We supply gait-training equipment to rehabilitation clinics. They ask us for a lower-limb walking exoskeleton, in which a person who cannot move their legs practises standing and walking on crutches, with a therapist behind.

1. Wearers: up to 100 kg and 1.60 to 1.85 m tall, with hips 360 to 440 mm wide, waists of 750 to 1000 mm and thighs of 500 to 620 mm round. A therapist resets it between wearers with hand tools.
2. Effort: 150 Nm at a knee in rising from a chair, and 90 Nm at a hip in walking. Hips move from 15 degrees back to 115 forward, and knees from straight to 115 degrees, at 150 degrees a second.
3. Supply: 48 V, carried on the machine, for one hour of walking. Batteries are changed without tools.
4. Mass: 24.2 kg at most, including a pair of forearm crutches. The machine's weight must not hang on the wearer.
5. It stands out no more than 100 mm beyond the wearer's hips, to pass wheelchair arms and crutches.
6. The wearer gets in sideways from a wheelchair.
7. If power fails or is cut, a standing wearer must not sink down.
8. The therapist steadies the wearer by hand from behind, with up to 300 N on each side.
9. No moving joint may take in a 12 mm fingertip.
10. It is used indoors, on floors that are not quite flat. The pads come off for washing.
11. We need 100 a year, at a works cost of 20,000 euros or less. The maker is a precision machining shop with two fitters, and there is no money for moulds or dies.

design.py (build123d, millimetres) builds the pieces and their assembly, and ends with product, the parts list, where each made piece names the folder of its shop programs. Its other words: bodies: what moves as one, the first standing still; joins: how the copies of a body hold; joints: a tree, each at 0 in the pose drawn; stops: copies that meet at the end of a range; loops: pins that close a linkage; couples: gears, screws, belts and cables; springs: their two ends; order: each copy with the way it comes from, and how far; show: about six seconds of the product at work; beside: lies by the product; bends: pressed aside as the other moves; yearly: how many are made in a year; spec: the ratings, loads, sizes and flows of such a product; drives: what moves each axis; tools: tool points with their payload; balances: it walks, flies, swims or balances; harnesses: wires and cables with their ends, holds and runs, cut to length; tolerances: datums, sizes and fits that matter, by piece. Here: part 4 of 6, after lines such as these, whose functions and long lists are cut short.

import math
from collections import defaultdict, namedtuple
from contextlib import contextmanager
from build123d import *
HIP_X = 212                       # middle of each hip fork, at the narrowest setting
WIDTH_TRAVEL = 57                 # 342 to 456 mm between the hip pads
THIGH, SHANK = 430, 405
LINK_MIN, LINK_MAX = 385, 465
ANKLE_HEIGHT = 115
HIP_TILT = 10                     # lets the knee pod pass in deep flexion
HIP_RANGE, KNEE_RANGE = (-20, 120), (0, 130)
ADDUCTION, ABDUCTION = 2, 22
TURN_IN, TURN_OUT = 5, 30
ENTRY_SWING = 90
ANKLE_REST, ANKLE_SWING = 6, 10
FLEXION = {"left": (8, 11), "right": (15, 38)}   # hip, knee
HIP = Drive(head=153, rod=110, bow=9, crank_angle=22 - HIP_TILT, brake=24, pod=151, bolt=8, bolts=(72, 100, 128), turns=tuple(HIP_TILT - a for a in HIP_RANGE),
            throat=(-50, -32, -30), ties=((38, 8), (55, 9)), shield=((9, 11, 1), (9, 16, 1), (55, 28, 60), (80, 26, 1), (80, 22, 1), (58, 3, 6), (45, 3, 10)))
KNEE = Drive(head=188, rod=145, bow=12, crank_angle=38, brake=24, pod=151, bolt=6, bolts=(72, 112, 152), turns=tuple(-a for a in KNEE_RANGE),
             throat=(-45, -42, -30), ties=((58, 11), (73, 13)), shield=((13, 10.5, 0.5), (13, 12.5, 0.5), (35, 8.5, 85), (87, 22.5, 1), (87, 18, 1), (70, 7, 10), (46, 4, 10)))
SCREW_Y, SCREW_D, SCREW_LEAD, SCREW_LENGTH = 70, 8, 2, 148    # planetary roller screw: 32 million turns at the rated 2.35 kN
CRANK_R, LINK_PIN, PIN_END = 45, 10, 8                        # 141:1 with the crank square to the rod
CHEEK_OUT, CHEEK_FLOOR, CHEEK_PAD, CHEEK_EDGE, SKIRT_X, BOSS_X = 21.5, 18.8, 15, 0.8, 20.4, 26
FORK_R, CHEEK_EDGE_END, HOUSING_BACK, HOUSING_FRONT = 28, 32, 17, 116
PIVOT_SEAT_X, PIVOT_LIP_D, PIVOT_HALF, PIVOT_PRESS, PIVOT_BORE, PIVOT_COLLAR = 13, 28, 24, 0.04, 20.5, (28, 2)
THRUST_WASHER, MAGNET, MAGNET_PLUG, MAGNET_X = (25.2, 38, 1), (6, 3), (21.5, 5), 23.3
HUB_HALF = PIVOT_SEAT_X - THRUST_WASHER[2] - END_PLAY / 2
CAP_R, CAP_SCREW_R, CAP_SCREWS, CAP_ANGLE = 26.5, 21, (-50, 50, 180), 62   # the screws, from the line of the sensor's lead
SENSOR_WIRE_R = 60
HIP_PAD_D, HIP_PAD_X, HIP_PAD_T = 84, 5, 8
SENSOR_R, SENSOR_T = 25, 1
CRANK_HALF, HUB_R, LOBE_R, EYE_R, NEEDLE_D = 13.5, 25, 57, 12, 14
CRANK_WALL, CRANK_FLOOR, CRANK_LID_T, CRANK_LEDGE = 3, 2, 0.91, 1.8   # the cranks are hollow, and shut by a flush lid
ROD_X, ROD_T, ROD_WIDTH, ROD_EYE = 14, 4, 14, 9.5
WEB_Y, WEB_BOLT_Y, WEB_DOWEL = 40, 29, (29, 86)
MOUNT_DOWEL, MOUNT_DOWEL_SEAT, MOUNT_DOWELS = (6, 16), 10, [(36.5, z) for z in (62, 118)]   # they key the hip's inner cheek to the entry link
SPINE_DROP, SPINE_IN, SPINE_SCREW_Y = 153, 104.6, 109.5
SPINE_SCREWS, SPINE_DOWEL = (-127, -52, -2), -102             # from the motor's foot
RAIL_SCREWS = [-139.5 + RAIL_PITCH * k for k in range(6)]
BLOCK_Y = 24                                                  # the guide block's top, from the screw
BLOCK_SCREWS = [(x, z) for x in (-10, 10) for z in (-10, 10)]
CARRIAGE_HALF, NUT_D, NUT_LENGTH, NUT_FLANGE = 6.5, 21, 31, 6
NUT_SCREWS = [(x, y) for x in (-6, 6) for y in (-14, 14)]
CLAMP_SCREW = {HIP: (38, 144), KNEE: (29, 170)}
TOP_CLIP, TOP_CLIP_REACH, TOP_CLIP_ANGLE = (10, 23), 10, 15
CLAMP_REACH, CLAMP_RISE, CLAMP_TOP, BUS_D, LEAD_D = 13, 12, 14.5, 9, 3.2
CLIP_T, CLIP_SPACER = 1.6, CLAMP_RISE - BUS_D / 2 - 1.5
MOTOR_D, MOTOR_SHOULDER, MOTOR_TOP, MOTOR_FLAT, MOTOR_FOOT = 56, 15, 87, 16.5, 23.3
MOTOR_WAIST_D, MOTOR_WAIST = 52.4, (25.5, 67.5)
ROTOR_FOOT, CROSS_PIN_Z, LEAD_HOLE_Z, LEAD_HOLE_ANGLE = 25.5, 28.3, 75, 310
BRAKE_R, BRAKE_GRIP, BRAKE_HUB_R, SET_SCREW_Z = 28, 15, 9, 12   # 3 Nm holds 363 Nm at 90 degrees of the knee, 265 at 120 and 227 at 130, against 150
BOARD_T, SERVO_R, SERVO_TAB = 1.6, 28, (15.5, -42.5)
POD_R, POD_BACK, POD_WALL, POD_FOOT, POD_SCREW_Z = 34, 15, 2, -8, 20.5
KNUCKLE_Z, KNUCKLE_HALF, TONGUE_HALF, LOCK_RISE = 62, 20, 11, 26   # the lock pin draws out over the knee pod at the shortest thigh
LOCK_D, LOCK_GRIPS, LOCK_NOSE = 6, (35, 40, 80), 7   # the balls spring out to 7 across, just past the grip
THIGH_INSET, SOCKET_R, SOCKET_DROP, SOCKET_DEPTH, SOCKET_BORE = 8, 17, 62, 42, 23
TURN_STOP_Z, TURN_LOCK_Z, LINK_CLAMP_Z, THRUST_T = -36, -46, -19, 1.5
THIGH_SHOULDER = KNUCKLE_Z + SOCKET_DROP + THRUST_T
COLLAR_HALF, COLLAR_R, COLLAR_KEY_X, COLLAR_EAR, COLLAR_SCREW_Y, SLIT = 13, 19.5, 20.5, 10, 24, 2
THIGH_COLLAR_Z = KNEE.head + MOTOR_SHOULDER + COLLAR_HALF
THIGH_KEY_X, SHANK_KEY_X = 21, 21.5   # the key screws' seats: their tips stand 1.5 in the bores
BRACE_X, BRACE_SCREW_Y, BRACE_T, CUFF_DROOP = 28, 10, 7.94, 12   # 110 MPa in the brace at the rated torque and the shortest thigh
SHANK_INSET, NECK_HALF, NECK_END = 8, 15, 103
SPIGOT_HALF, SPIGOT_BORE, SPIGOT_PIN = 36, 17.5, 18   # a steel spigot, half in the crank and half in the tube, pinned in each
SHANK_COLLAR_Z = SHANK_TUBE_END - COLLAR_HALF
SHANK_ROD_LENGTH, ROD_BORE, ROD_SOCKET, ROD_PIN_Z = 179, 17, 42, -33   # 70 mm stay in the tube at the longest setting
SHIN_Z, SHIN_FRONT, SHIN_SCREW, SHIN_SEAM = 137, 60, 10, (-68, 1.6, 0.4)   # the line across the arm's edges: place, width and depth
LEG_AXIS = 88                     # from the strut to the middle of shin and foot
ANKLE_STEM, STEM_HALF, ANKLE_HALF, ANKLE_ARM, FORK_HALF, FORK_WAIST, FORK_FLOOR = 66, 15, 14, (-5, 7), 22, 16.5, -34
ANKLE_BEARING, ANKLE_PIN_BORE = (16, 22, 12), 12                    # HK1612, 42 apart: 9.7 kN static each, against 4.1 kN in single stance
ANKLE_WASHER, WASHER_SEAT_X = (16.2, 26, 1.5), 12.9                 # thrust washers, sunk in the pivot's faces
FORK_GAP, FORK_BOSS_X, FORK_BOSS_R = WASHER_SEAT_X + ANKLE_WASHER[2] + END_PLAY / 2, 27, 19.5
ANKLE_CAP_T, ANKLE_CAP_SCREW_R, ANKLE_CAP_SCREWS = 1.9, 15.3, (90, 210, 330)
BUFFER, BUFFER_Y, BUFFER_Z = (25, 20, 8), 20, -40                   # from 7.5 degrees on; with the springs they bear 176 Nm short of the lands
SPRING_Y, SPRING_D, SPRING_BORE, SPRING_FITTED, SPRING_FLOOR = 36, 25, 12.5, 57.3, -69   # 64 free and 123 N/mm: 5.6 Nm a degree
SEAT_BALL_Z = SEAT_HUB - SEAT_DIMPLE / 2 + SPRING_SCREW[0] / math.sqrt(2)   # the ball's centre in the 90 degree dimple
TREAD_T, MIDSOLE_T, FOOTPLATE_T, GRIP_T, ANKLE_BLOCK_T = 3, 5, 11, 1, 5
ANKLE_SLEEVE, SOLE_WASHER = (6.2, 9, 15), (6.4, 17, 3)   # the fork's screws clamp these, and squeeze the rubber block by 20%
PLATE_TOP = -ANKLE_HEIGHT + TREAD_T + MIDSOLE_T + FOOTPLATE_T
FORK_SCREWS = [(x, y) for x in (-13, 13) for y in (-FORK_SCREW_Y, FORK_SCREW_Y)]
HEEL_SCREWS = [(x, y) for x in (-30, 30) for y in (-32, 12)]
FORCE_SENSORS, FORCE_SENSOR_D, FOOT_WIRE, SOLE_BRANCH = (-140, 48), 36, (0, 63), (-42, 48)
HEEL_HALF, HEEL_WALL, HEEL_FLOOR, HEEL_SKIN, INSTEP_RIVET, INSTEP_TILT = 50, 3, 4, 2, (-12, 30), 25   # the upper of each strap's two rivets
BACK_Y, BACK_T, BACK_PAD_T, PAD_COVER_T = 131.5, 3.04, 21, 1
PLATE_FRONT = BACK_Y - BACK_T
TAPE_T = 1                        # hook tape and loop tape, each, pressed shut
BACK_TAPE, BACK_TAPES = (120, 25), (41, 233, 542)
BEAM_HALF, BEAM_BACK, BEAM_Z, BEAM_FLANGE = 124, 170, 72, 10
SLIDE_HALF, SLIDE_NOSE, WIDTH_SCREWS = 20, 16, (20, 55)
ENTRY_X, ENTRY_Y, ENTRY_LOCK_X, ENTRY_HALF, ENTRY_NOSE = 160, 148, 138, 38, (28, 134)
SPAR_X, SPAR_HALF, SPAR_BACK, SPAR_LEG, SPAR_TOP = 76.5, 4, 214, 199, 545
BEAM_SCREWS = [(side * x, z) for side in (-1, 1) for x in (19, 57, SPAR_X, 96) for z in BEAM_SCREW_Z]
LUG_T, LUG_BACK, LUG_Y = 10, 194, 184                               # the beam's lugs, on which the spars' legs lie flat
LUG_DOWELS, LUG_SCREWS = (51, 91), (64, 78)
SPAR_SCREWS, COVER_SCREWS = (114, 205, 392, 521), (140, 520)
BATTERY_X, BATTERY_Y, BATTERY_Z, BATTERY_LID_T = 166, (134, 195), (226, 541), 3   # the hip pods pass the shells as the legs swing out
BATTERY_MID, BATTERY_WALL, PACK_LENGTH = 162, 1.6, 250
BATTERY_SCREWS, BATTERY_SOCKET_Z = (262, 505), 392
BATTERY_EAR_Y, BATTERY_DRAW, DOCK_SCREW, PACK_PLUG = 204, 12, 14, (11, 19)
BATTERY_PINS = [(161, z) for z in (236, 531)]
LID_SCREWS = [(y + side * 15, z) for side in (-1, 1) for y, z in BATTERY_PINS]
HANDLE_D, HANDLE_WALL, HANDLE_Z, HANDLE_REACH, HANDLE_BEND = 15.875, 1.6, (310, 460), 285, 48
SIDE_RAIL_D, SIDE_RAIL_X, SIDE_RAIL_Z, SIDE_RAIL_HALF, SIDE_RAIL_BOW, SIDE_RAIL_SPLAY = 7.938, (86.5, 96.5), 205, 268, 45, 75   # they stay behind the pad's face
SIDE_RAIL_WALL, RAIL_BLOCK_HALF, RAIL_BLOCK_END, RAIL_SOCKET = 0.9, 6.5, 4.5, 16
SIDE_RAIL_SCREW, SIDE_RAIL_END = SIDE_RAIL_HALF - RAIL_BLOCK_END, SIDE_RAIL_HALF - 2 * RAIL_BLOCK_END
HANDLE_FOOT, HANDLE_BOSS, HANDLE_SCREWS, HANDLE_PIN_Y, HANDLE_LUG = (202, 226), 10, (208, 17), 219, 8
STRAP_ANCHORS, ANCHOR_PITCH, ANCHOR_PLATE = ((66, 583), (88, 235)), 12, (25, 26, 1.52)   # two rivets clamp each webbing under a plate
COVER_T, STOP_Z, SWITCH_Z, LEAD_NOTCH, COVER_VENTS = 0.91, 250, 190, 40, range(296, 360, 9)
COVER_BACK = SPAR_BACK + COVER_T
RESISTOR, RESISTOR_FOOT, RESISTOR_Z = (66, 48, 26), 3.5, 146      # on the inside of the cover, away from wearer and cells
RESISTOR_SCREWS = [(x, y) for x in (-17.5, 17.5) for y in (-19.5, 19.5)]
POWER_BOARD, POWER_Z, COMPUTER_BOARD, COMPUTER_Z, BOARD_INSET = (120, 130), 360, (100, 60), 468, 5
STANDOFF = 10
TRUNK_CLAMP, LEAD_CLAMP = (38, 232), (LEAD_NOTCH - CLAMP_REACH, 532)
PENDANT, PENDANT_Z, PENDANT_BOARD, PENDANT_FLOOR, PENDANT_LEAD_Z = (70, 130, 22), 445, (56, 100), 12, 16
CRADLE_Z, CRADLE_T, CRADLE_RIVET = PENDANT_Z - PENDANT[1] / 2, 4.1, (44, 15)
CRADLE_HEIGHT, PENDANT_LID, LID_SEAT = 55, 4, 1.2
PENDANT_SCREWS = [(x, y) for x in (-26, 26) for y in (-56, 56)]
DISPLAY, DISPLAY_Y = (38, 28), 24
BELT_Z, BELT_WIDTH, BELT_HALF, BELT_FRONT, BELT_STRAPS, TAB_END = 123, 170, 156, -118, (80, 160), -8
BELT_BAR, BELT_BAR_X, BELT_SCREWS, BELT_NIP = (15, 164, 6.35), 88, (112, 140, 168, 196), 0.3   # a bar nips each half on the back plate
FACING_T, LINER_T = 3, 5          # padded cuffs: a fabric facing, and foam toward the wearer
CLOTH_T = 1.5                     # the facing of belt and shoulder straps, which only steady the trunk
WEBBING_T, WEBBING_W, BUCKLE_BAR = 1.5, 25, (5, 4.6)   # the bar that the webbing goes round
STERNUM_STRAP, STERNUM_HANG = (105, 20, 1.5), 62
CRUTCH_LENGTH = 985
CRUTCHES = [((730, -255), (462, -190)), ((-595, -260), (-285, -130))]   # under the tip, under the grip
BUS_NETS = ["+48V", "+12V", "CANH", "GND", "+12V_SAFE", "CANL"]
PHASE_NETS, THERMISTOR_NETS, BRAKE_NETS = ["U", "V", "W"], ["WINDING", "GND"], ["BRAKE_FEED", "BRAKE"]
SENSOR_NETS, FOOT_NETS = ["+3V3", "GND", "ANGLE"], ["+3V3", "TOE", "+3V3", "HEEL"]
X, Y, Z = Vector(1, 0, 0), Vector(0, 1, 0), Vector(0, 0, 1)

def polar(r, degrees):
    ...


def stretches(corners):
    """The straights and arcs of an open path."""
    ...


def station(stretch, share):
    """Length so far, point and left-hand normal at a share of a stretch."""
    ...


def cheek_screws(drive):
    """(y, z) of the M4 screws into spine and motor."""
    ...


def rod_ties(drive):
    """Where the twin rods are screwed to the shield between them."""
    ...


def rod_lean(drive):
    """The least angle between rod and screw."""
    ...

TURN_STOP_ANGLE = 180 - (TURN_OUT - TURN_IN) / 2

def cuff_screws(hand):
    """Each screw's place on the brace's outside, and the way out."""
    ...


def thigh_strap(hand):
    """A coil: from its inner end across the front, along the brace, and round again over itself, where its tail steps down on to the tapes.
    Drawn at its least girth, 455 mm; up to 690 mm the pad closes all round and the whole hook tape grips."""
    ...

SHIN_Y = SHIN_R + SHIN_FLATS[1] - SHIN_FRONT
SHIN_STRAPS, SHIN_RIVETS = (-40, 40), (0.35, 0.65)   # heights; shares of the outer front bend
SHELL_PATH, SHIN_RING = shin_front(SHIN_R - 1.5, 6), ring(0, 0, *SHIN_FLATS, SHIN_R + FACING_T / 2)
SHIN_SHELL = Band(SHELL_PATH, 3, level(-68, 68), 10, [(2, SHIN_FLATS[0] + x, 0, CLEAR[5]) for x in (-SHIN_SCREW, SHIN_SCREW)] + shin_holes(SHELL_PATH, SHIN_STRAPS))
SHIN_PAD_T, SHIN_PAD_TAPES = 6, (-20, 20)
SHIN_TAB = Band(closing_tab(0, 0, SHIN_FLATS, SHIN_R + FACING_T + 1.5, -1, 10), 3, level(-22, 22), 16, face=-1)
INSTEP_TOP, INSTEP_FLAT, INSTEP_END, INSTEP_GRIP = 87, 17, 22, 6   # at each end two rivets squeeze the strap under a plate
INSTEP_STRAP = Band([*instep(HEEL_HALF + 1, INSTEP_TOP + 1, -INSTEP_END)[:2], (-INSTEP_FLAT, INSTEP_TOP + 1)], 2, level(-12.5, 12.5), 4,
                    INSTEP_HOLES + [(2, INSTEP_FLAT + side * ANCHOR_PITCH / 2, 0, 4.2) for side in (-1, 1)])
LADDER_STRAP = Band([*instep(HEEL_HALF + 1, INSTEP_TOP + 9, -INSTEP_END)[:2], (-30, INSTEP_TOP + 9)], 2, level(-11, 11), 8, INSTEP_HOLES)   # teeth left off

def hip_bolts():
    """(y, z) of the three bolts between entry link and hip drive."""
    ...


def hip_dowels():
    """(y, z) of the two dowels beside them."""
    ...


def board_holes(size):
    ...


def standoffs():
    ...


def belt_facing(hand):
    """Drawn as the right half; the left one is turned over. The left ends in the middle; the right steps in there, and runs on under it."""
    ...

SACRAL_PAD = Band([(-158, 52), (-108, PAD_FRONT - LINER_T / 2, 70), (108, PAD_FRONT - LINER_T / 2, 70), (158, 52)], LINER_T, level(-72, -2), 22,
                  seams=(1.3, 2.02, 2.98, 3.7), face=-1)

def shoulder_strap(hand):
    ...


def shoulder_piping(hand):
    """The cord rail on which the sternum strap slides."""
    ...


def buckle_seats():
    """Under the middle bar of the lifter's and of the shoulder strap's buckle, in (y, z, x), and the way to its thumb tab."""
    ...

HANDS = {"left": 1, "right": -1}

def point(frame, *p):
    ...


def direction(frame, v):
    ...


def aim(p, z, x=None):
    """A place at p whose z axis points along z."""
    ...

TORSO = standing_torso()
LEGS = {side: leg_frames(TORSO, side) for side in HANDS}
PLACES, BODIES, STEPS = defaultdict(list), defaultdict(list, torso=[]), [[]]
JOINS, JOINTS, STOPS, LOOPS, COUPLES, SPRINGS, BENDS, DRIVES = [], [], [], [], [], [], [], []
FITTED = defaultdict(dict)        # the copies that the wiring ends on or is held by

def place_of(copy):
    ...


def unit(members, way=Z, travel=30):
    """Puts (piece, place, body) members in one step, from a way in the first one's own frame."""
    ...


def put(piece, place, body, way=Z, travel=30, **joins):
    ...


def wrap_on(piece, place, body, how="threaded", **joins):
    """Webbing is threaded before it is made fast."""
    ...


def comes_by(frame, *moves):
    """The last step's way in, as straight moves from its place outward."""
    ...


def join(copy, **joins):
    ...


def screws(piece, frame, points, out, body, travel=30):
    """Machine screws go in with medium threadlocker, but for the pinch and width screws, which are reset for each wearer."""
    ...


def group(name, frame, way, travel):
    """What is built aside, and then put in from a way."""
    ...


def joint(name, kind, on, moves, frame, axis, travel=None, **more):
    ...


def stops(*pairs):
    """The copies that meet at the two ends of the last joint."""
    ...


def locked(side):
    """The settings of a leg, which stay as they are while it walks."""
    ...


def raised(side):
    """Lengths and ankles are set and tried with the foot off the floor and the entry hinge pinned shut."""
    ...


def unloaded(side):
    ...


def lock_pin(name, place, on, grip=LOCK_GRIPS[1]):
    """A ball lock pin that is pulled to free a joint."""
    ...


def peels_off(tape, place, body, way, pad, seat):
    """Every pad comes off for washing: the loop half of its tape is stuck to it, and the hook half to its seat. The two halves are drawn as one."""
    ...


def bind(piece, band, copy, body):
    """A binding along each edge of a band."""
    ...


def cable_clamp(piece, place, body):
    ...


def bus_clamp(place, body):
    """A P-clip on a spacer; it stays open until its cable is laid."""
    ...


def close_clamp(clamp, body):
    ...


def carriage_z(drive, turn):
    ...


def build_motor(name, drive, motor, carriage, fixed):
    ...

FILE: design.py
def build_drive(side, drive, frame, out, fixed, moving):
    """Motor, roller screw, carriage, twin rods and crank between two cheeks. out: the sign of x that faces away from the wearer."""
    kind, flexion, limits, tilt = ("Hip", FLEXION[side][0], HIP_RANGE, HIP_TILT) if drive is HIP else ("Knee", FLEXION[side][1], KNEE_RANGE, 0)
    name, turn = f"{side} {kind.lower()}", tilt - flexion
    rotor, slider, rods, fitted = f"{name} rotor", f"{name} carriage", f"{name} rod", FITTED[name]
    height, pin_at = carriage_z(drive, turn), Vector(0, *polar(CRANK_R, drive.crank_angle + turn))
    spine, motor, carriage = frame * Pos(0, 0, drive.head), frame * Pos(0, SCREW_Y, drive.head), frame * Pos(0, SCREW_Y, height)
    link = frame * aim((0, SCREW_Y, height), X, pin_at - Vector(0, SCREW_Y, height))

    def rod(way):
        place = link * Pos(0, 0, way * (ROD_X + ROD_T / 2) - ROD_T / 2)
        with group(f"{name} rod {way:+}", frame, X * way, 12):
            bar = put(f"{kind} rod", place, rods)
            put("Rod bush", place, rods, press=bar)
            if way < 0:
                fitted["pin"] = put("Crank pin", link * Pos(drive.rod, 0, 0), rods)
        join(fitted["pin"], glue=bar)   # retaining compound

    def tie_screws(way):
        screws("Countersunk screw M3x10", link, [(*p, way * (ROD_X + ROD_T)) for p in rod_ties(drive)], Z * way, rods)

    def washer(way):
        put("Thrust washer", frame * aim((way * HUB_HALF, 0, 0), X * way), moving, Z * way)

    def cheek(way):
        with group(f"{name} cheek {way:+}", frame, X * way, 25):
            piece = "Hip mount cheek" if drive is HIP and way != out else f"{kind} cheek"
            cheeks[way] = put(f"{piece} {'A' if way > 0 else 'B'}", frame, fixed)
            put("Pivot bearing", frame * aim((way * PIVOT_SEAT_X, 0, 0), X * way), fixed, -Z, press=cheeks[way], glue=cheeks[way])   # with retaining compound
        screws("Countersunk screw M4x14", frame, [(way * CHEEK_OUT, *p) for p in cheek_screws(drive)], X * way, fixed)

    build_motor(name, drive, motor, carriage, fixed)
    with group(f"{name} guide", frame, -Z, 160):
        unit([("Guide rail", spine, fixed), ("Guide block", carriage, slider)])
        put("Carriage", carriage, slider, -Y)
        screws("Button screw M3x6", carriage, [(x, BLOCK_Y - 3, z) for x, z in BLOCK_SCREWS], -Y, slider, 50)
    wall, cheeks = put("Spine", spine, fixed, Y, 60), {}
    screws("Countersunk screw M3x14", spine, [(0, HOUSING_FRONT, z) for z in RAIL_SCREWS], Y, fixed)
    rod(-1)
    put(f"{kind} rod shield", link * Rot(0, 0, rod_lean(drive)), rods, -Y, 35)
    tie_screws(-1)
    cheek(-1)
    # screw and rail now stand as they will run; the nut is tightened with the carriage wound up to the motor
    screws("Cap screw M4x20", carriage, [(*p, -CARRIAGE_HALF) for p in NUT_SCREWS], -Z, slider, 22)
    washer(-1)
    with group(f"{name} crank", frame, X, 50):
        crank = put(f"{kind} crank {side}", frame * Rot(turn, 0, 0), moving)
        bed = HANDS[side] * (CRANK_HALF - CRANK_LID_T / 2) - CRANK_LID_T / 2
        put(f"{kind} crank lid", place_of(crank) * aim((bed, 0, 0), X, Y), moving, Z * HANDS[side], 10, glue=crank)   # toughened epoxy
        axle = frame * aim((0, 0, 0), X * out)
        shaft = put("Pivot shaft", axle, moving, Z, 40, press=crank)
        plug = put("Magnet plug", axle * Pos(0, 0, MAGNET_X), moving, glue=shaft)
        put("Sensor magnet", axle * Pos(0, 0, MAGNET_X - MAGNET[1]), moving, glue=plug)
        for way in (-1, 1):
            put("Needle bearing", frame * aim(pin_at + X * (way * 3), X * way), moving, press=crank, glue=crank)   # with retaining compound
    washer(1)
    rod(1)
    tie_screws(1)
    fitted["web"] = put("Hip web" if drive is HIP else "Thigh strut", frame, fixed, X, 40)
    put("Dowel 4x36", frame * aim((-18, *WEB_DOWEL), X), fixed, Z, 45, press=fitted["web"])
    put("Dowel 4x36", spine * aim((-18, SPINE_SCREW_Y, SPINE_DOWEL), X), fixed, Z, 45, press=wall)
    cheek(1)
    for way in ((out,) if drive is HIP else (-1, 1)):
        screws(f"Countersunk screw M{drive.bolt}x20", frame, [(way * CHEEK_OUT, WEB_BOLT_Y, z) for z in drive.bolts], X * way, fixed)
    put("Spine guard", spine * aim((0, HOUSING_FRONT, 0), Y, -X), fixed, glue=wall)

    outer, inner = [frame * aim((way * BOSS_X, 0, 0), X * way, (0, *polar(1, CAP_ANGLE))) for way in (out, -out)]
    put("Cable bush 5", outer * Pos(SENSOR_WIRE_R, 0, CHEEK_PAD - BOSS_X), fixed, glue=cheeks[out])
    fitted["sensor"] = put("Joint sensor board", outer, fixed)
    fitted["cap"] = put("Sensor cap", outer, fixed)
    lid = put("Hip pad disc" if drive is HIP else "Pivot cap", inner, fixed)
    for face, grip in ((outer, SENSOR_T + 2), (inner, 2)):
        screws("Button screw M3x8", face, [(*polar(CAP_SCREW_R, a), grip) for a in CAP_SCREWS], Z, fixed)
    clamp_at = lambda way, angle: frame * aim((way * CHEEK_OUT, *CLAMP_SCREW[drive]), X * way, (0, *polar(1, angle)))
    if drive is HIP:
        with group(f"{name} pad", inner, Z, 30):
            pad = put("Hip pad", inner * Pos(0, 0, HIP_PAD_X + 2 * TAPE_T), fixed)
            peels_off("Hip pad tape", inner * Pos(0, 0, HIP_PAD_X), fixed, -Z, pad, lid)
        fitted["clamp place"] = clamp_at(out, 170)
        clip = frame * aim((-out * TOP_CLIP[0], TOP_CLIP[1], drive.head + MOTOR_SHOULDER), Z, (*polar(1, 90 - out * TOP_CLIP_ANGLE), 0))
        fitted["clip"] = put("Cable clip", clip, fixed, -Y)
        screws("Button screw M4x8", clip, [(0, 0, CLIP_T)], Z, fixed, 12)
    else:
        fitted["clamp"] = bus_clamp(clamp_at(out, 15), fixed)
        fitted["lead clamp"] = cable_clamp("Lead clamp", clamp_at(-out, 180), fixed)
    fitted.update(crank=crank, frame=frame, out=out, body=fixed)

    joint(name, "hinge", fixed, moving, frame, -X, [v - flexion for v in limits], after=locked(side))
    stops((crank, fitted["web"]))   # the controller slows the joint before them
    joint(slider, "slide", fixed, slider, carriage, Z)
    joint(rods, "hinge", slider, rods, carriage, X)
    joint(rotor, "hinge", fixed, rotor, motor, Z)
    LOOPS.append({"between": [rods, moving], "at": point(frame, *pin_at), "axis": direction(frame, X)})


def build_frame():
    plate = TORSO * aim((0, BACK_Y, 0), -Y, X)
    back = put("Back plate", plate, "torso")
    for post in screws("Standoff", plate, [(*p, BACK_T) for p in standoffs()], -Z, "torso"):
        join(post, press=back)
    put("Pelvic beam", TORSO, "torso", Y)
    screws("Countersunk screw M4x14", plate, [(*p, BACK_T) for p in BEAM_SCREWS], Z, "torso")
    for side, hand in HANDS.items():
        with group(f"{side} spar", TORSO, Y, 50):
            spar, inside = put(f"Spar {side}", TORSO * Pos(hand * SPAR_X, 0, 0), "torso"), hand * (SPAR_X - SPAR_HALF)
            for copy in (*screws("Dowel 6x20", TORSO, [(inside, *p) for p in BATTERY_PINS], X * hand, "torso"),
                         *screws("Press nut M4", TORSO, [(inside, BATTERY_EAR_Y, z) for z in BATTERY_SCREWS], X * -hand, "torso")):
                join(copy, press=spar)
            dock = TORSO * Pos(inside, BATTERY_MID, BATTERY_SOCKET_Z) * Rot(0, 0, 90 - 90 * hand)
            FITTED[side]["dock"] = put("Battery dock", dock, "torso", -X)
            screws("Button screw M3x8", dock, [(-3, 0, way * DOCK_SCREW) for way in (-1, 1)], -X, "torso")
        for dowel in screws("Dowel 8x18", TORSO, [(inside - hand * LUG_T, LUG_Y, z) for z in LUG_DOWELS], X * hand, "torso"):
            join(dowel, press="Pelvic beam-1")
        screws("Cap screw M6x20", TORSO, [(hand * (SPAR_X + SPAR_HALF), LUG_Y, z) for z in LUG_SCREWS], X * hand, "torso")
        screws("Countersunk screw M4x14", plate, [(hand * SPAR_X, z, BACK_T) for z in SPAR_SCREWS], Z, "torso")
        with group(f"{side} handle", TORSO, X * hand, 30):
            tube = put("Handle", TORSO * aim((hand * (SPAR_X + SPAR_HALF + HANDLE_BOSS), 0, 0), X, Y), "torso")
            feet = [TORSO * Pos(hand * (SPAR_X + SPAR_HALF), 0, z) * Rot(0, 90 - 90 * hand, 0) for z in HANDLE_Z]
            for foot in feet:
                boss = put("Handle socket", foot, "torso", -Y, glue=tube)
                put("Dowel 4x20", foot * aim((0, HANDLE_PIN_Y, 0), X), "torso", press=boss)
        for foot in feet:
            screws("Cap screw M5x16", foot, [(HANDLE_LUG, HANDLE_SCREWS[0], way * HANDLE_SCREWS[1]) for way in (-1, 1)], X, "torso")
        bow, ends = Vector(*polar(1, hand * SIDE_RAIL_SPLAY - 90)), [SIDE_RAIL_Z + way * SIDE_RAIL_SCREW for way in (-1, 1)]
        with group(f"{side} side rails", TORSO, -Y, 30):
            low, high = [TORSO * Pos(hand * sum(SIDE_RAIL_X) / 2, PLATE_FRONT, z) for z in ends]
            block = put("Rail block", low, "torso")
            tubes = unit([("Side rail", TORSO * aim((hand * x, PLATE_FRONT - RAIL_BLOCK_HALF, SIDE_RAIL_Z), bow.cross(Z * hand), bow), "torso") for x in SIDE_RAIL_X], Y * hand)
            join(block, glue=tubes)   # epoxy, at both ends
            put("Rail block", high * Rot(0, 180, 0), "torso", -Z, glue=tubes)
        screws("Button screw M4x12", plate, [(hand * x, z, 0) for x in SIDE_RAIL_X for z in ends], -Z, "torso")
        FITTED[side]["trunk clamp"] = bus_clamp(plate * aim((hand * TRUNK_CLAMP[0], TRUNK_CLAMP[1], 0), -Z, X * -hand), "torso")
    FITTED["torso"]["lead clamp"] = cable_clamp("Lead clamp", plate * aim((*LEAD_CLAMP, 0), -Z, X), "torso")
    for piece, size, z in (("Power board", POWER_BOARD, POWER_Z), ("Computer board", COMPUTER_BOARD, COMPUTER_Z)):
        place = TORSO * aim((0, PLATE_FRONT + STANDOFF, z), Y, -X)
        put(piece, place, "torso", Z, 90)
        screws("Button screw M3x6", place, [(*p, BOARD_T) for p in board_holes(size)], Z, "torso")


def build_hip(side):
    hand, leg, slide, hip = HANDS[side], LEGS[side], f"{side} slide", f"{side} hip housing"
    bar = TORSO * Pos(0, 0, BEAM_Z) * Rot(0, 90 - 90 * hand, 0)
    hinge = TORSO * Pos(hand * ENTRY_X, ENTRY_Y, BEAM_Z)
    with group(slide, TORSO, X * hand, 130):
        tongue = put("Width slide", bar, slide)
        for way in (-1, 1):
            put("Hinge bush", hinge * aim((0, 0, 0), Z * way), slide, press=tongue)
    under = BEAM_Z - SLIDE_HALF - BEAM_FLANGE
    washers = screws("Washer M8", TORSO, [(hand * x, ENTRY_Y, under) for x in WIDTH_SCREWS], -Z, slide)
    bolts = screws("Cap screw M8x25", TORSO, [(hand * x, ENTRY_Y, under - 1.6) for x in WIDTH_SCREWS], -Z, slide)
    joint(f"{side} hip width", "slide", "torso", slide, hinge, X * hand, (0, WIDTH_TRAVEL), holds_by=[washers[0], "Pelvic beam-1"], after=unloaded(side))
    stops(*[(bolt, "Pelvic beam-1") for bolt in bolts])
    with group(f"{side} hip drive", TORSO, X * hand, 60):
        build_drive(side, HIP, leg.hip, hand, hip, f"{side} hip crank")
        with group(f"{side} entry link", TORSO, X * -hand, 30):
            link = put(f"Entry link {side}", TORSO, hip)
            for dowel in screws("Dowel 6x16", TORSO, [(hand * (HIP_X - CHEEK_OUT - MOUNT_DOWEL_SEAT), *p) for p in hip_dowels()], X * hand, hip):
                join(dowel, press=link)
        screws("Cap screw M8x25", TORSO, [(hand * (ENTRY_X + SLIDE_NOSE + 8.5), *p) for p in hip_bolts()], X * -hand, hip)
    put("Dowel 12x70", hinge * Pos(0, 0, -35), hip, -Z, 80, press=link)
    close_clamp(FITTED[side]["trunk clamp"], "torso")
    free = lock_pin(f"{side} entry pin", TORSO * Pos(hand * ENTRY_LOCK_X, ENTRY_Y, BEAM_Z + ENTRY_HALF), hip, LOCK_GRIPS[2])
    joint(f"{side} entry hinge", "hinge", slide, hip, hinge, Z * hand, (0, ENTRY_SWING), after=free | unloaded(side), holds_by=[BODIES[f"{side} entry pin"][0], tongue])
    stops((link, tongue))


def build_thigh_cuff(side, cuff, body):
    """Sewn on the bench, over three tee nuts; it comes off its brace by three screws, from outside."""
    hand = HANDS[side]
    seats = [cuff * aim(at, out) for at, out in cuff_screws(hand)]
    with group(f"{side} thigh cuff", cuff, (-1, -0.3 * hand, 0), 30):
        strap = put(f"Thigh strap {side}", cuff, body)
        for seat in seats:
            put("Tee nut M4", seat * Pos(0, 0, -BRACE_T), body, -Z, 4)
        for piece in ("Thigh loop tape", "Thigh hook tape", "Thigh pad"):
            put(f"{piece} {side}", cuff, body, Z, 70, sew=strap)
        bind(f"Thigh binding {side}", thigh_strap(hand), strap, body)
    for seat in seats:
        put("Rivet washer", seat, body, travel=10)
        put("Button screw M4x12", seat * Pos(0, 0, 1), body, travel=15)


def build_shin_strap(place, body):
    """The tab is sewn to the strap behind its gap only; before the gap its hooks grip the loops at any girth, and peel off."""
    strap, way = put("Shin strap", place, body), (-1, -1, 0)
    put("Shin loop tape", place, body, way, 10, sew=strap)
    hooks = put("Shin hook tape", place, body, way, 10)
    bind("Shin binding", SHIN_TAB, put("Shin strap tab", place, body, way, 10, sew=[strap, hooks]), body)
    return strap


def close_pod(name, piece):
    motor, body = place_of(FITTED[name]["stator"]), FITTED[name]["body"]
    FITTED[name]["pod"] = put(piece, motor, body, Z, 150)
    for way in (-1, 1):
        screws("Button screw M3x8", motor, [(way * (POD_R - 1.5), 0, POD_SCREW_Z)], X * way, body, 12)


def build_thigh(side):
    hand, leg = HANDS[side], LEGS[side]
    crank, knuckle, upper, thigh = f"{side} hip crank", f"{side} hip link", f"{side} upper thigh", f"{side} thigh"
    fork, place = FITTED[f"{side} hip"]["crank"], leg.link * Rot(0, 0, 90 - 90 * hand)
    socket = place * Pos(-THIGH_INSET, 0, 0)
    with group(upper, place, -Z, 45):
        link = put("Hip link", place, knuckle)
        put("Hinge bush", place * aim((0, -10, 0), Y), knuckle, press=link)
        put("Socket bush", socket * Pos(0, 0, SOCKET_DEPTH - SOCKET_DROP - 10), knuckle, -Z, 50, press=link)
        put("Flanged bush", socket * aim((0, 0, -SOCKET_DROP), -Z), knuckle, press=link)
        tube = put(f"Thigh tube {side}", leg.knee * Pos(0, 0, THIGH - THIGH_SHOULDER), upper, -Z, 50)
        peg = put("Dowel 6x24", socket * aim((*polar(SOCKET_R - 24, hand * TURN_STOP_ANGLE), TURN_STOP_Z), (*polar(1, hand * TURN_STOP_ANGLE), 0)), upper, press=tube)
    put("Dowel 12x40", leg.link * aim((0, KNUCKLE_HALF, 0), -Y), crank, Z, 45, press=fork)
    free = lock_pin(f"{side} abduction pin", leg.link * aim((0, -KNUCKLE_HALF, LOCK_RISE), -Y), crank)
    joint(f"{side} abduction", "hinge", crank, knuckle, leg.link, Y * -hand, (0, ADDUCTION + ABDUCTION), after=free | unloaded(side), holds_by=[BODIES[f"{side} abduction pin"][0], link])
    stops((link, fork))
    free = lock_pin(f"{side} rotation pin", socket * aim((SOCKET_R, 0, TURN_LOCK_Z), X), knuckle, LOCK_GRIPS[0])
    joint(f"{side} thigh rotation", "hinge", knuckle, upper, socket, Z * hand, (-TURN_IN, TURN_OUT), after=free | raised(side), holds_by=[BODIES[f"{side} rotation pin"][0], tube])
    stops((peg, link))

    cuff = leg.knee * Pos(0, 0, THIGH_COLLAR_Z)
    clamp, cuff = cuff * Rot(0, 90 - 90 * hand, 0), cuff * Rot(0, 0, 90 - 90 * hand)
    hip = FITTED[f"{side} hip"]
    hip["clamp"] = bus_clamp(hip["clamp place"], hip["body"])
    FITTED[side]["link clamp"] = bus_clamp(place * aim((CHEEK_OUT, 0, LINK_CLAMP_Z), X, Y * hand), knuckle)
    with group(f"{side} leg", leg.knee, -Z, 130):
        build_drive(side, KNEE, leg.knee * Rot(0, 0, 180), -hand, thigh, f"{side} shank")
        strut = FITTED[f"{side} knee"]["web"]
        put("Thigh collar", clamp, thigh, Z * hand, 150, clamp=strut)
        FITTED[side]["brace"] = put(f"Thigh brace {side}", cuff, thigh, -X)
        screws("Button screw M6x16", cuff, [(-BRACE_X - BRACE_T, y, 0) for y in (-BRACE_SCREW_Y, BRACE_SCREW_Y)], -X, thigh)
        close_clamp(FITTED[f"{side} knee"]["clamp"], thigh)
        build_shank(side)
        close_pod(f"{side} knee", "Knee pod")
        build_thigh_cuff(side, cuff, thigh)
    key = collar_screws(clamp, thigh)
    close_clamp(hip["clamp"], hip["body"])
    close_clamp(FITTED[side]["link clamp"], knuckle)
    joint(f"{side} thigh length", "slide", upper, thigh, cuff, -Z, (LINK_MIN - THIGH, LINK_MAX - THIGH), holds_by=[strut, tube], after=raised(side))
    stops((key, tube))


def collar_screws(place, body):
    screws("Cap screw M6x20", place, [(COLLAR_EAR, COLLAR_SCREW_Y, 0)], X, body)
    key, seat = ("Button screw M5x10", THIGH_KEY_X) if "thigh" in body else ("Button screw M5x12", SHANK_KEY_X)
    return screws(key, place, [(seat, 0, 0)], X, body)[0]


def build_shank(side):
    hand, leg, shank, lower = HANDS[side], LEGS[side], f"{side} shank", f"{side} lower shank"
    flip, crank = Rot(0, 90 - 90 * hand, 0), FITTED[f"{side} knee"]["crank"]
    spigot = put("Shank spigot", leg.shank * Pos(0, 0, -NECK_END), shank, -Z, 40, glue=crank)   # retaining compound, in crank and tube
    FITTED[side]["tube"] = tube = put("Shank tube", leg.shank, shank, -Z, 40, glue=spigot)
    for z in (-SPIGOT_PIN, SPIGOT_PIN):
        put("Dowel 6x28", leg.shank * aim((0, 14, z - NECK_END), -Y), shank, Z, 35, press=spigot)
    arm, cuff = leg.shank * Pos(0, 0, -SHIN_Z) * flip, leg.shank * Pos(-hand * LEG_AXIS, SHIN_Y, -SHIN_Z)
    with group(f"{side} shin cuff", leg.shank, -Z, 175):
        shell = put("Shin shell", cuff * flip, shank)
        for z in SHIN_STRAPS:
            place = cuff * Pos(0, 0, z) * flip
            with group(f"{side} shin strap {z:+}", cuff, Z * z, 70):
                strap = build_shin_strap(place, shank)
            for _, p, inward in (station(stretches(SHIN_RING)[3], share) for share in SHIN_RIVETS):
                seat = place * aim(p - inward * (FACING_T / 2 - 0.2), -inward)
                put("Rivet washer", seat, shank)
                put("Rivet 4x7", seat * Pos(0, 0, 1), shank, stake=[shell, strap])
        put("Shin arm", arm, shank, -Y, 10, clamp=tube)
        screws("Button screw M5x12", arm, [(x - LEG_AXIS, SHIN_SHELL.thick - SHIN_FRONT, 0) for x in (-SHIN_SCREW, SHIN_SCREW)], Y, shank)
        with group(f"{side} shin pad", cuff, Z, 150):
            pad = put("Shin pad", cuff * flip, shank)
            for z in SHIN_PAD_TAPES:
                peels_off("Shin pad tape", cuff * Pos(0, 0, z) * flip, shank, -Y, pad, shell)
        comes_by(cuff, Y * 4.5, Z * 150)
    screws("Cap screw M6x20", arm, [(COLLAR_EAR, COLLAR_SCREW_Y, 0)], X, shank)
    screws("Washer M5", arm, [(COLLAR_KEY_X, 0, 0)], X, shank)   # keeps the key screw's tip out of the tube's bore
    screws("Button screw M5x10", arm, [(COLLAR_KEY_X + 1, 0, 0)], X, shank)
    clamp = leg.shank * Pos(0, 0, -SHANK_COLLAR_Z) * flip
    put("Shank collar", clamp, shank, Z * -hand, clamp=tube)
    with group(f"{side} foot", leg.shank, -Z, 160):
        rod = build_foot(side)
    key = collar_screws(clamp, shank)
    joint(f"{side} shank length", "slide", shank, lower, leg.shank * Pos(0, 0, -SHANK_COLLAR_Z), -Z, (LINK_MIN - SHANK, LINK_MAX - SHANK), holds_by=[tube, rod], after=raised(side))
    stops((key, rod))


def build_foot(side):
    hand, leg, foot, lower = HANDS[side], LEGS[side], f"{side} foot", f"{side} lower shank"
    ankle, under = leg.foot, PLATE_TOP - FOOTPLATE_T
    layer = lambda z, thick: ankle * Pos(0, 0, z + thick * (hand < 0)) * Rot(0, 90 - 90 * hand, 0)
    FITTED[side]["plate"] = plate = put(f"Footplate {side}", ankle * Pos(0, 0, under), foot)
    put("Sole bush", ankle * Pos(*FOOT_WIRE, under), foot, glue=plate)
    put("Ankle block", ankle * Pos(0, 0, PLATE_TOP), foot)
    screws("Ankle sleeve", ankle, [(*p, under) for p in FORK_SCREWS], Z, foot)
    FITTED[side]["fork"] = fork = put("Ankle fork", ankle, foot)
    screws("Sole washer", ankle, [(*p, under) for p in FORK_SCREWS], -Z, foot)
    screws("Button screw M6x30", ankle, [(*p, under - SOLE_WASHER[2]) for p in FORK_SCREWS], -Z, foot)
    midsole = put("Midsole", layer(under - MIDSOLE_T, MIDSOLE_T), foot, Z * -hand, glue=plate)
    FITTED[side]["cells"] = [put("Force sensor", ankle * Pos(-hand * LEG_AXIS, y, under - MIDSOLE_T), foot, -Z, glue=plate) for y in FORCE_SENSORS]
    put("Tread", layer(-ANKLE_HEIGHT, TREAD_T), foot, Z * -hand, glue=midsole)
    put("Foot grip", layer(PLATE_TOP, GRIP_T), foot, Z * hand, glue=plate)
    for y in (-SPRING_Y, SPRING_Y):
        spring = put("Ankle spring", ankle * Pos(0, y, SPRING_FLOOR), foot, Z, 90)
        SPRINGS.append({"copy": spring, "from": [foot, point(ankle, 0, y, SPRING_FLOOR)], "to": [lower, point(ankle, 0, y, SPRING_FLOOR + SPRING_FITTED)]})
    seats = [ankle * Pos(0, y, SPRING_FLOOR + SPRING_FITTED) for y in (-SPRING_Y, SPRING_Y)]
    unit([("Spring seat", seat, lower) for seat in seats], travel=40)
    buffers = [put("Ankle buffer", ankle * aim((0, way * BUFFER_Y, BUFFER_Z), Y * -way, X * hand), foot, X, 40, glue=fork) for way in (-1, 1)]
    stem = leg.shank * Pos(0, 0, ANKLE_STEM - SHANK) * Rot(0, 0, 90 - 90 * hand)
    with group(f"{side} ankle pivot", ankle, Z, 60):
        pivot = put("Ankle pivot", ankle, lower)
        for way in (-1, 1):
            put("Ankle washer", ankle * aim((way * WASHER_SEAT_X, 0, 0), X * way), lower, Z, 10)
        unit([("Set screw M8x25", seat * Pos(0, 0, SEAT_BALL_Z), lower) for seat in seats])
        screws("Thin nut M8", ankle, [(0, y, ANKLE_ARM[1]) for y in (-SPRING_Y, SPRING_Y)], Z, lower, 15)
        FITTED[side]["rod"] = rod = put("Shank rod", stem, lower, glue=pivot)
        put("Dowel 6x28", stem * aim((-ANKLE_HALF, 0, ROD_PIN_Z), X), lower, press=pivot)
    put("Ankle pin", ankle * aim((0, 0, 0), X * hand), lower, Z, 60, press=pivot)
    for way in (-1, 1):
        face = ankle * aim((way * FORK_BOSS_X, 0, 0), X * way, Y * way)
        put("Ankle bearing", face * Pos(0, 0, -ANKLE_BEARING[2]), foot, Z, 15, press=fork)
        put("Ankle cap", face, foot, Z, 10)
        screws("Button screw M3x8", face, [(*polar(ANKLE_CAP_SCREW_R, a), ANKLE_CAP_T) for a in ANKLE_CAP_SCREWS], Z, foot, 12)
    build_binding(side)
    BENDS.extend([buffer, pivot] for buffer in buffers)
    joint(f"{side} ankle", "hinge", lower, foot, ankle, -X, (-ANKLE_SWING, ANKLE_SWING), after=raised(side))   # it swings at every step too
    stops((fork, pivot))
    return rod


def build_binding(side):
    hand, ankle, foot = HANDS[side], LEGS[side].foot, f"{side} foot"
    heel = ankle * Pos(-hand * LEG_AXIS, 0, PLATE_TOP)
    arch = heel * Pos(0, *INSTEP_RIVET) * Rot(90 + INSTEP_TILT, 0, 0)
    with group(f"{side} binding", ankle, Z, 120):
        cup = put("Heel cup", heel, foot)
        outer, inner = [arch * Rot(0, 90 - 90 * way, 0) for way in (hand, -hand)]
        strap = put("Instep strap", outer, foot, Y, 70)
        crown = outer * aim((0, INSTEP_TOP + INSTEP_STRAP.thick, 0), Y, X)
        buckle = put("Ratchet buckle", crown, foot)
        wall = lambda place: place * aim((HEEL_HALF - HEEL_WALL, -ANCHOR_PITCH / 2, 0), X, Z)
        pair = lambda grip: [(0, way * ANCHOR_PITCH / 2, grip) for way in (-1, 1)]
        for back, held in ((wall(outer), cup), (crown * aim((0, 0, 3), -Z, Y), buckle)):
            plate = put("Strap plate", back * Pos(0, 0, INSTEP_GRIP - ANCHOR_PLATE[2]), foot, Z, 5)
            for rivet in screws("Rivet 4x6", back, pair(INSTEP_GRIP), Z, foot, 9):
                join(rivet, stake=[held, plate])
        ladder = put("Ladder strap", inner, foot, X, 50)   # the buckle's pawl holds it at any tooth; drawn at one setting
        for rivet in screws("Rivet 4x5", wall(inner), pair(HEEL_WALL + LADDER_STRAP.thick), Z, foot, 9):
            join(rivet, stake=[cup, ladder])
    screws("Countersunk screw M4x8", heel, [(*p, HEEL_FLOOR) for p in HEEL_SCREWS], Z, foot)
    with group(f"{side} instep pad", arch, Z, 50):
        peels_off("Instep pad tape", outer, foot, (1, 1, 0), put("Instep pad", arch, foot), strap)


def build_battery(side):
    """Changed without tools: it slides on two pins on to its dock, where it stays put, and two captive thumb screws lock it."""
    hand, x = HANDS[side], SPAR_X + SPAR_HALF
    with group(f"{side} battery", TORSO, X * hand, 100):
        lid = put("Battery lid", TORSO * aim((hand * x - BATTERY_LID_T * (hand < 0), 0, 0), X, Y), "torso")
        put("Battery pack", TORSO * Pos(hand * (x + BATTERY_LID_T), BATTERY_MID, BATTERY_SOCKET_Z) * Rot(0, 0, 90 - 90 * hand), "torso", X, glue=lid)   # foam tape
        put(f"Battery shell {side}", TORSO, "torso", X * hand, 80)
        screws("Tapping screw", TORSO, [(hand * x, *p) for p in LID_SCREWS], X * -hand, "torso")
    comes_by(TORSO, X * ((BATTERY_DRAW + 0.5) * hand), Vector(30 * hand, 0, 50))
    screws("Thumb screw", TORSO, [(hand * (x + BATTERY_LID_T), BATTERY_EAR_Y, z) for z in BATTERY_SCREWS], X * hand, "torso", 15)

def build_backpack():
    panel = lambda z: TORSO * aim((0, COVER_BACK, z), Y, -X)
    with group("case cover", TORSO, Y, 100):
        cover = put("Case cover", TORSO * aim((0, 0, 0), X, Y), "torso")
        cradle = put("Controller cradle", panel(CRADLE_Z), "torso")
        screws("Rivet 4x5", panel(CRADLE_Z), [(side * CRADLE_RIVET[0], CRADLE_RIVET[1], CRADLE_T) for side in (-1, 1)], Z, "torso")
        put("Stop button", panel(STOP_Z), "torso", Z, 35)
        put("Stop button nut", panel(STOP_Z) * Pos(0, 0, -COVER_T - 4), "torso", -Z)
        put("Power switch", panel(SWITCH_Z), "torso", snap=cover)
        inside = panel(RESISTOR_Z) * aim((0, 0, -COVER_T), -Z, X)
        put("Braking resistor", inside, "torso")
        screws("Button screw M4x12", inside, [(*p, -COVER_T) for p in RESISTOR_SCREWS], -Z, "torso")
        screws("Nylon nut M4", inside, [(*p, RESISTOR_FOOT) for p in RESISTOR_SCREWS], Z, "torso")
    screws("Button screw M4x8", TORSO, [(x, COVER_BACK, z) for x in (-SPAR_X, SPAR_X) for z in COVER_SCREWS], Y, "torso")
    pendant = panel(PENDANT_Z) * Pos(0, 0, CRADLE_T + 0.2)
    with group("hand controller", TORSO, Z, CRADLE_HEIGHT + 15):
        put("Controller shell", pendant, "torso", rests=cradle)
        board = put("Controller board", pendant * Pos(0, 0, PENDANT_FLOOR), "torso")
        screws("Tapping screw", pendant, [(*p, PENDANT_FLOOR + BOARD_T) for p in board_holes(PENDANT_BOARD)], Z, "torso")
        put("Display", pendant * Pos(0, DISPLAY_Y, PENDANT_FLOOR + BOARD_T), "torso", solder=board)
        put("Lead grommet", pendant * aim((0, -PENDANT[1] / 2, PENDANT_LEAD_Z), -Y, Z), "torso", X, 15)
        top = pendant * Pos(0, 0, PENDANT[2])
        put("Keypad", top, "torso")
        put("Controller lid", top, "torso")
        screws("Tapping screw", top, [(*p, LID_SEAT) for p in PENDANT_SCREWS], Z, "torso")


def build_soft_goods():
    """Back pad and shoulder straps are sewn together on the bench. They peel off the back plate once the four webbings are out of their buckles."""
    plate, sideways = TORSO * aim((0, PLATE_FRONT, 0), -Y, X), TORSO * aim((0, 0, 0), X, Y)
    put("Back film", plate, "torso", Z, 10, glue="Back plate-1")   # acrylic transfer adhesive
    with group("back pad", TORSO, -Y, 30):
        back = plate * Pos(0, 0, 2 * TAPE_T)
        foam = put("Back pad", back, "torso")
        pad = put("Back pad cover", back, "torso", glue=foam)
        put("Sacral pad", TORSO, "torso", -Y, 10, sew=pad)
        bind("Sacral binding", SACRAL_PAD, "Sacral pad-1", "torso")
        put("Back pad yoke", back * Pos(0, 0, BACK_PAD_T), "torso", Z, 10, sew=pad)
        for z in BACK_TAPES:
            peels_off("Back pad tape", plate * Pos(0, z), "torso", -Z, foam, "Back plate-1")
        for side, hand in HANDS.items():
            with group(f"{side} shoulder strap", sideways, -X, 30):
                strap = put(f"Shoulder strap {side}", sideways, "torso", sew=pad)
                bind(f"Shoulder binding {side}", shoulder_strap(hand), strap, "torso")
                put(f"Shoulder sleeve {side}", sideways, "torso", (-1, 1, 0), 10, sew=strap)
                piping = put(f"Shoulder piping {side}", sideways, "torso", -X, 10, sew=strap)
                for (seat, way), up in zip(buckle_seats(), (1, -1)):
                    put("Ladder buckle", sideways * aim((seat.X, seat.Y, hand * seat.Z), Z.cross(way) * up, way), "torso", sew=strap)
                put(f"Shoulder pad {side}", sideways, "torso", Z, 70, sew=strap)
                sternum_half(shoulder_piping(hand), piping, hand)
    build_belt(plate)
    wrap_on("Carry loop", TORSO, "torso", "threaded", linked="Back plate-1")
    for side, hand in HANDS.items():
        for piece, (x, z) in zip((f"Lifter webbing {side}", f"Shoulder webbing {side}"), STRAP_ANCHORS):
            wrap_on(piece, sideways, "torso", "threaded")
            anchor = plate * Pos(hand * x, z, WEBBING_T - 0.06)
            put("Strap plate", anchor, "torso", Z, 5)
            screws("Rivet 4x6", anchor, [(0, way * ANCHOR_PITCH / 2, ANCHOR_PLATE[2]) for way in (-1, 1)], Z, "torso", 9)


def build_belt(plate):
    """Sewn on the bench; it comes off the back plate by the eight screws of its two bars."""
    with group("belt", TORSO, -Y, 30):
        halves = {}
        for side, hand in HANDS.items():
            place = TORSO * Pos(0, 0, BELT_Z) * Rot(0, 90 + 90 * hand, 0)
            with group(f"{side} belt half", TORSO, Z, 180):
                halves[side] = put(f"Belt half {side}", place, "torso")
                put(f"Belt liner {side}", place, "torso", Z, 180, sew=halves[side])
                bind(f"Belt binding {side}", belt_facing(hand), halves[side], "torso")
        for z in BELT_STRAPS:
            place, edge = TORSO * Pos(0, 0, z), Z * (z - BELT_Z)
            put("Belt loop tape", place, "torso", edge, 80, sew=halves["right"])
            hooks = put("Belt hook tape", place, "torso", (-1, -1, 0), 10)
            strap = put("Belt strap", place, "torso", -Y, 180, sew=[halves["left"], hooks])
            put("Tab loop tape", place, "torso", (-1, -1, 0), 10, sew=strap)
            hooks = put("Tab hook tape", place, "torso", -X, 10)
            put("Belt tab", place, "torso", -X, 20, sew=[halves["right"], hooks])
        unit([("Belt bar", plate * Pos(way * BELT_BAR_X, BELT_Z, CLOTH_T - BELT_NIP), "torso") for way in (1, -1)], Y, 180)
    screws("Button screw M4x10", plate, [(way * BELT_BAR_X, z, -BACK_T) for way in (1, -1) for z in BELT_SCREWS], -Z, "torso", 15)


def sternum_half(rail, piping, hand):
    a, b = [p + Z * (sum(rail.edges(s, p)) / 2) + left * (rail.thick / 2) for s, p, left in (station(stretches(rail.corners)[2], share) for share in (0, 1))]
    place = place_of(piping) * aim((a + b * 2) / 3, -X, X.cross(b - a) * hand)
    slider = put("Sternum slider", place, "torso", clamp=piping)
    place *= Pos(8, 0, 5) * Rot(0, 0, hand * STERNUM_HANG)
    strap = put("Sternum strap", place, "torso", sew=slider)
    put("Sternum socket" if hand > 0 else "Sternum plug", place * Pos(STERNUM_STRAP[0], 0, STERNUM_STRAP[2]), "torso", sew=strap)


def build_crutches():
    for tip, grip in CRUTCHES:
        reach = Vector(*grip) - Vector(*tip)
        shaft = (reach + Z * math.sqrt(CRUTCH_LENGTH ** 2 - reach.length ** 2)).normalized()
        put("Crutch", aim((*tip, 21 * reach.length / CRUTCH_LENGTH), shaft, Y.cross(shaft)), "torso")


build_frame()
for leg_side in HANDS:
    build_hip(leg_side)
    build_thigh(leg_side)
    close_pod(f"{leg_side} hip", "Hip pod")
build_backpack()
build_soft_goods()
for leg_side in HANDS:
    build_battery(leg_side)
build_crutches()


def from_the_torso(body="torso"):
    """The joints as a tree, each after the one that carries it."""
    return [j for first in JOINTS if first["on"] == body for j in (first, *from_the_torso(first["moves"]))]


# ================================================================ wiring
# Rails   VBAT       two 46.8 V packs, each through a 20 A fuse and an ideal diode; 10.3 A in walking, 26 A with all four drives at their rating
#         +48V       VBAT through two transistor switches in series, one for each contact of the stop button, precharged, and read back;
#                    a 15 A fuse for each leg, whose two drives take 13 A at their rating; the servo boards give peak torque only at less speed
#                    above 58 V a chopper turns up to 710 W into the braking resistor, whose thermostat opens the first switch
#         +12V       VBAT through the power switch and a step-down converter, 1 A; each board makes its own 3.3 V from it
#         +12V_SAFE  +12V through the stop button's first contact: the second switch, the brakes' second transistor, and the gate drivers' supply,
#                    which a capacitor keeps on for 0.1 s after a stop: the motors hold on the DC link, then short their windings, until the brakes have closed
#                    the stop button's second contact works the first switch, and its wires never leave the case
# Motors, 8 A rated and 13 A at peak torque: the bridge on each servo board, by the motor leads, which also carry the thermistor
# Brakes, 0.17 A each: a 0.5 A fuse and two transistors in series on each servo board, by the brake lead; without power they close in about 20 ms, through a 30 V clamp
# Motor encoders: on the underside of the servo boards. Joint encoders: the servo board's timer input, by the sensor lead
# Toe and heel force sensors: the knee servo board's analogue inputs, by the foot lead. Tilt sensor: on the computer board
# Servo boards: trunk cable to the hip, thigh cable on to the knee. Hand controller: coiled lead. All talk on one CAN bus
HARNESSES = []
BUS_CORES = [("1.5 mm2", "red", 13), ("AWG24", "orange", 0.2), ("AWG24", "yellow", 0.05), ("1.5 mm2", "black", 13), ("AWG24", "violet", 0.1), ("AWG24", "green", 0.05)]
COLOURS = ["red", "black", "yellow", "green", "blue", "white", "grey", "violet", "orange"]
THREADED = {"fitted_in_place": True}   # a plug that goes on after its wires are threaded
BUS_CONTACTS = {"amps": 13, "mm2": 1.5}   # Micro-Fit+
RISER = (24, -28)                 # the gap between servo board and pod
COIL, COIL_R, COIL_TURNS = ((132, 119, 463), (184, 119, 348)), 11, 20
FREE = {"hip motor": 55, "knee motor": 55, "phases": 18, "thermistor": 40, "brake": 55, "sensor": 92, "hip web": 57, "knee web": 81,   # free lengths
        "hip sensor riser": 85, "knee sensor riser": 96, "hip sensor tail": 128, "knee sensor tail": 128,
        "trunk head": 48, "trunk": 360, "trunk tail": 94, "thigh head": 70, "hip pod": 49, "hip": 232, "thigh loop": 595, "knee pod": 56, "thigh tail": 70,
        "toe": 89, "heel": 29, "sole": 67, "ankle": 190, "shank turn": 220, "shank": 112, "knee": 288, "foot riser": 98, "foot tail": 135,
        "resistor head": 135, "resistor": 260, "thermostat head": 145, "thermostat": 255,
        "battery": 140, "stop": 160, "switch head": 95, "switch": 130, "computer": 50, "lead head": 40, "coil": 1989, "lead tail": 14}


def harness(name, after, ends, runs, wires, holds=None, cables=()):
    HARNESSES.append({"name": name, "after": after, "ends": ends, "holds": holds or {}, "runs": runs, "wires": wires, "cables": list(cables)})


def socket(board, ref):
    return {"board": board, "ref": ref}


def terminal(copy, by, at, out, row, **more):
    frame = place_of(copy)
    return {"on": copy, "by": by, "at": point(frame, *at), "out": direction(frame, out), "row": direction(frame, row), **more}


def lying(frame, at, along, **more):
    return {"at": point(frame, *at), "along": direction(frame, along), **more}


def clamped(clamp):
    return lying(place_of(clamp), (CLAMP_REACH, 0, CLAMP_RISE - CLIP_SPACER * clamp.startswith("Bus")), Y, by=clamp)


def pin_to_pin(nets, a, b, size, amps, first=1):
    return [[net, f"{a}.{first + k}", f"{b}.{k + 1}", f"{size} {COLOURS[first + k - 1]}", amps] for k, net in enumerate(nets)]


def bus_cable(name, after, ends, holds, run, feed="+48V"):
    """Power and CAN in one jacket, stripped back at both plugs."""
    cores = [(net, str(pin), *core) for pin, (net, core) in enumerate(zip(BUS_NETS, BUS_CORES), 1)]
    wires = [[f"{feed}>{net}" if (end, pin) == ("from", "1") and feed != net else net, f"{end}.{pin}", f"{end} strip.{pin}", f"{size} PTFE {colour}", amps]
             for end in ("from", "to") for net, pin, size, colour, amps in cores]
    cable = {"kind": "2x1.5+4x0.25 robot cable", "d": BUS_D, "from": "from strip", "to": "to strip",
             "cores": [[net, pin, pin, f"{colour} {size}", amps] for net, pin, size, colour, amps in cores]}
    harness(name, after, ends | {end: ends[end] | BUS_CONTACTS for end in ("from", "to")}, [run], wires, holds, [cable])


def wire_drive(name):
    fitted, kind = FITTED[name], name.split()[1]
    drive, frame, out, board = HIP if kind == "hip" else KNEE, fitted["frame"], fitted["out"], fitted["board"]
    motor, deck, (x, y) = place_of(fitted["stator"]), place_of(board), RISER
    harness(f"{name} motor leads", board,
            {"motor": terminal(fitted["stator"], "lead", (*polar(23, LEAD_HOLE_ANGLE), LEAD_HOLE_Z), (*polar(1, LEAD_HOLE_ANGLE), 0), Z, pitch=0.8),
             "phases": socket(board, "J3") | {"out": direction(deck, X)} | THREADED, "thermistor": socket(board, "J4") | THREADED},
            [["motor", FREE[f"{kind} motor"], point(motor, x, y, LEAD_HOLE_Z + 6), "fork"], ["fork", FREE["phases"], "phases"],
             ["fork", FREE["thermistor"], point(deck, 26, -18, 10), point(deck, 22, -8, 16), "thermistor"]],
            pin_to_pin(PHASE_NETS, "motor", "phases", "AWG18 PTFE", 8) + pin_to_pin(THERMISTOR_NETS, "motor", "thermistor", "AWG28 PTFE", 0.01, 4),
            {"fork": lying(deck, (x + 2.5, y + 4, -4), Z)})
    if drive.brake:
        harness(f"{name} brake lead", board,
                {"brake": terminal(fitted["brake"], "lead", (*polar(BRAKE_R, 228), 12), (*polar(1, 228), 0), Z, pitch=1.2), "servo": socket(board, "J5")},
                [["brake", FREE["brake"], point(deck, -x, y, 0), point(deck, 3 - x, y + 4, 16), "servo"]], pin_to_pin(BRAKE_NETS, "brake", "servo", "AWG26 PTFE", 0.17))
    mouth = polar(SENSOR_WIRE_R, CAP_ANGLE)
    harness(f"{name} sensor lead", fitted["sensor"],
            {"sensor": socket(fitted["sensor"], "J1") | THREADED, "servo": socket(board, "J6")},
            [{"via": ["sensor", FREE["sensor"], point(frame, out * CHEEK_OUT, *mouth), point(frame, out * 10, *mouth), point(frame, 3 * out, WEB_Y - 4, mouth[1] + 1),
                      point(frame, 0, WEB_Y + 1.5, 60), "low", FREE[f"{kind} web"], "high", FREE[f"{kind} sensor riser"], point(motor, -14, -29, 8), "motor",
                      FREE[f"{kind} sensor tail"], point(deck, -x - 3, y + 10, 2), point(deck, -18, 0, 14), point(deck, -10, 17, 16), "servo"], "cover": "twisted"}],
            pin_to_pin(SENSOR_NETS, "sensor", "servo", "AWG28 PTFE", 0.02),
            {**{hold: lying(frame, (0, WEB_Y + 1, z), Z, by="glue", on=fitted["web"], after=fitted["web"]) for hold, z in (("low", drive.bolts[0]), ("high", drive.bolts[2]))},
             "motor": lying(motor, (*polar(MOTOR_WAIST_D / 2 + 1, 213), 52), Z, by="tape", on=fitted["housing"])})
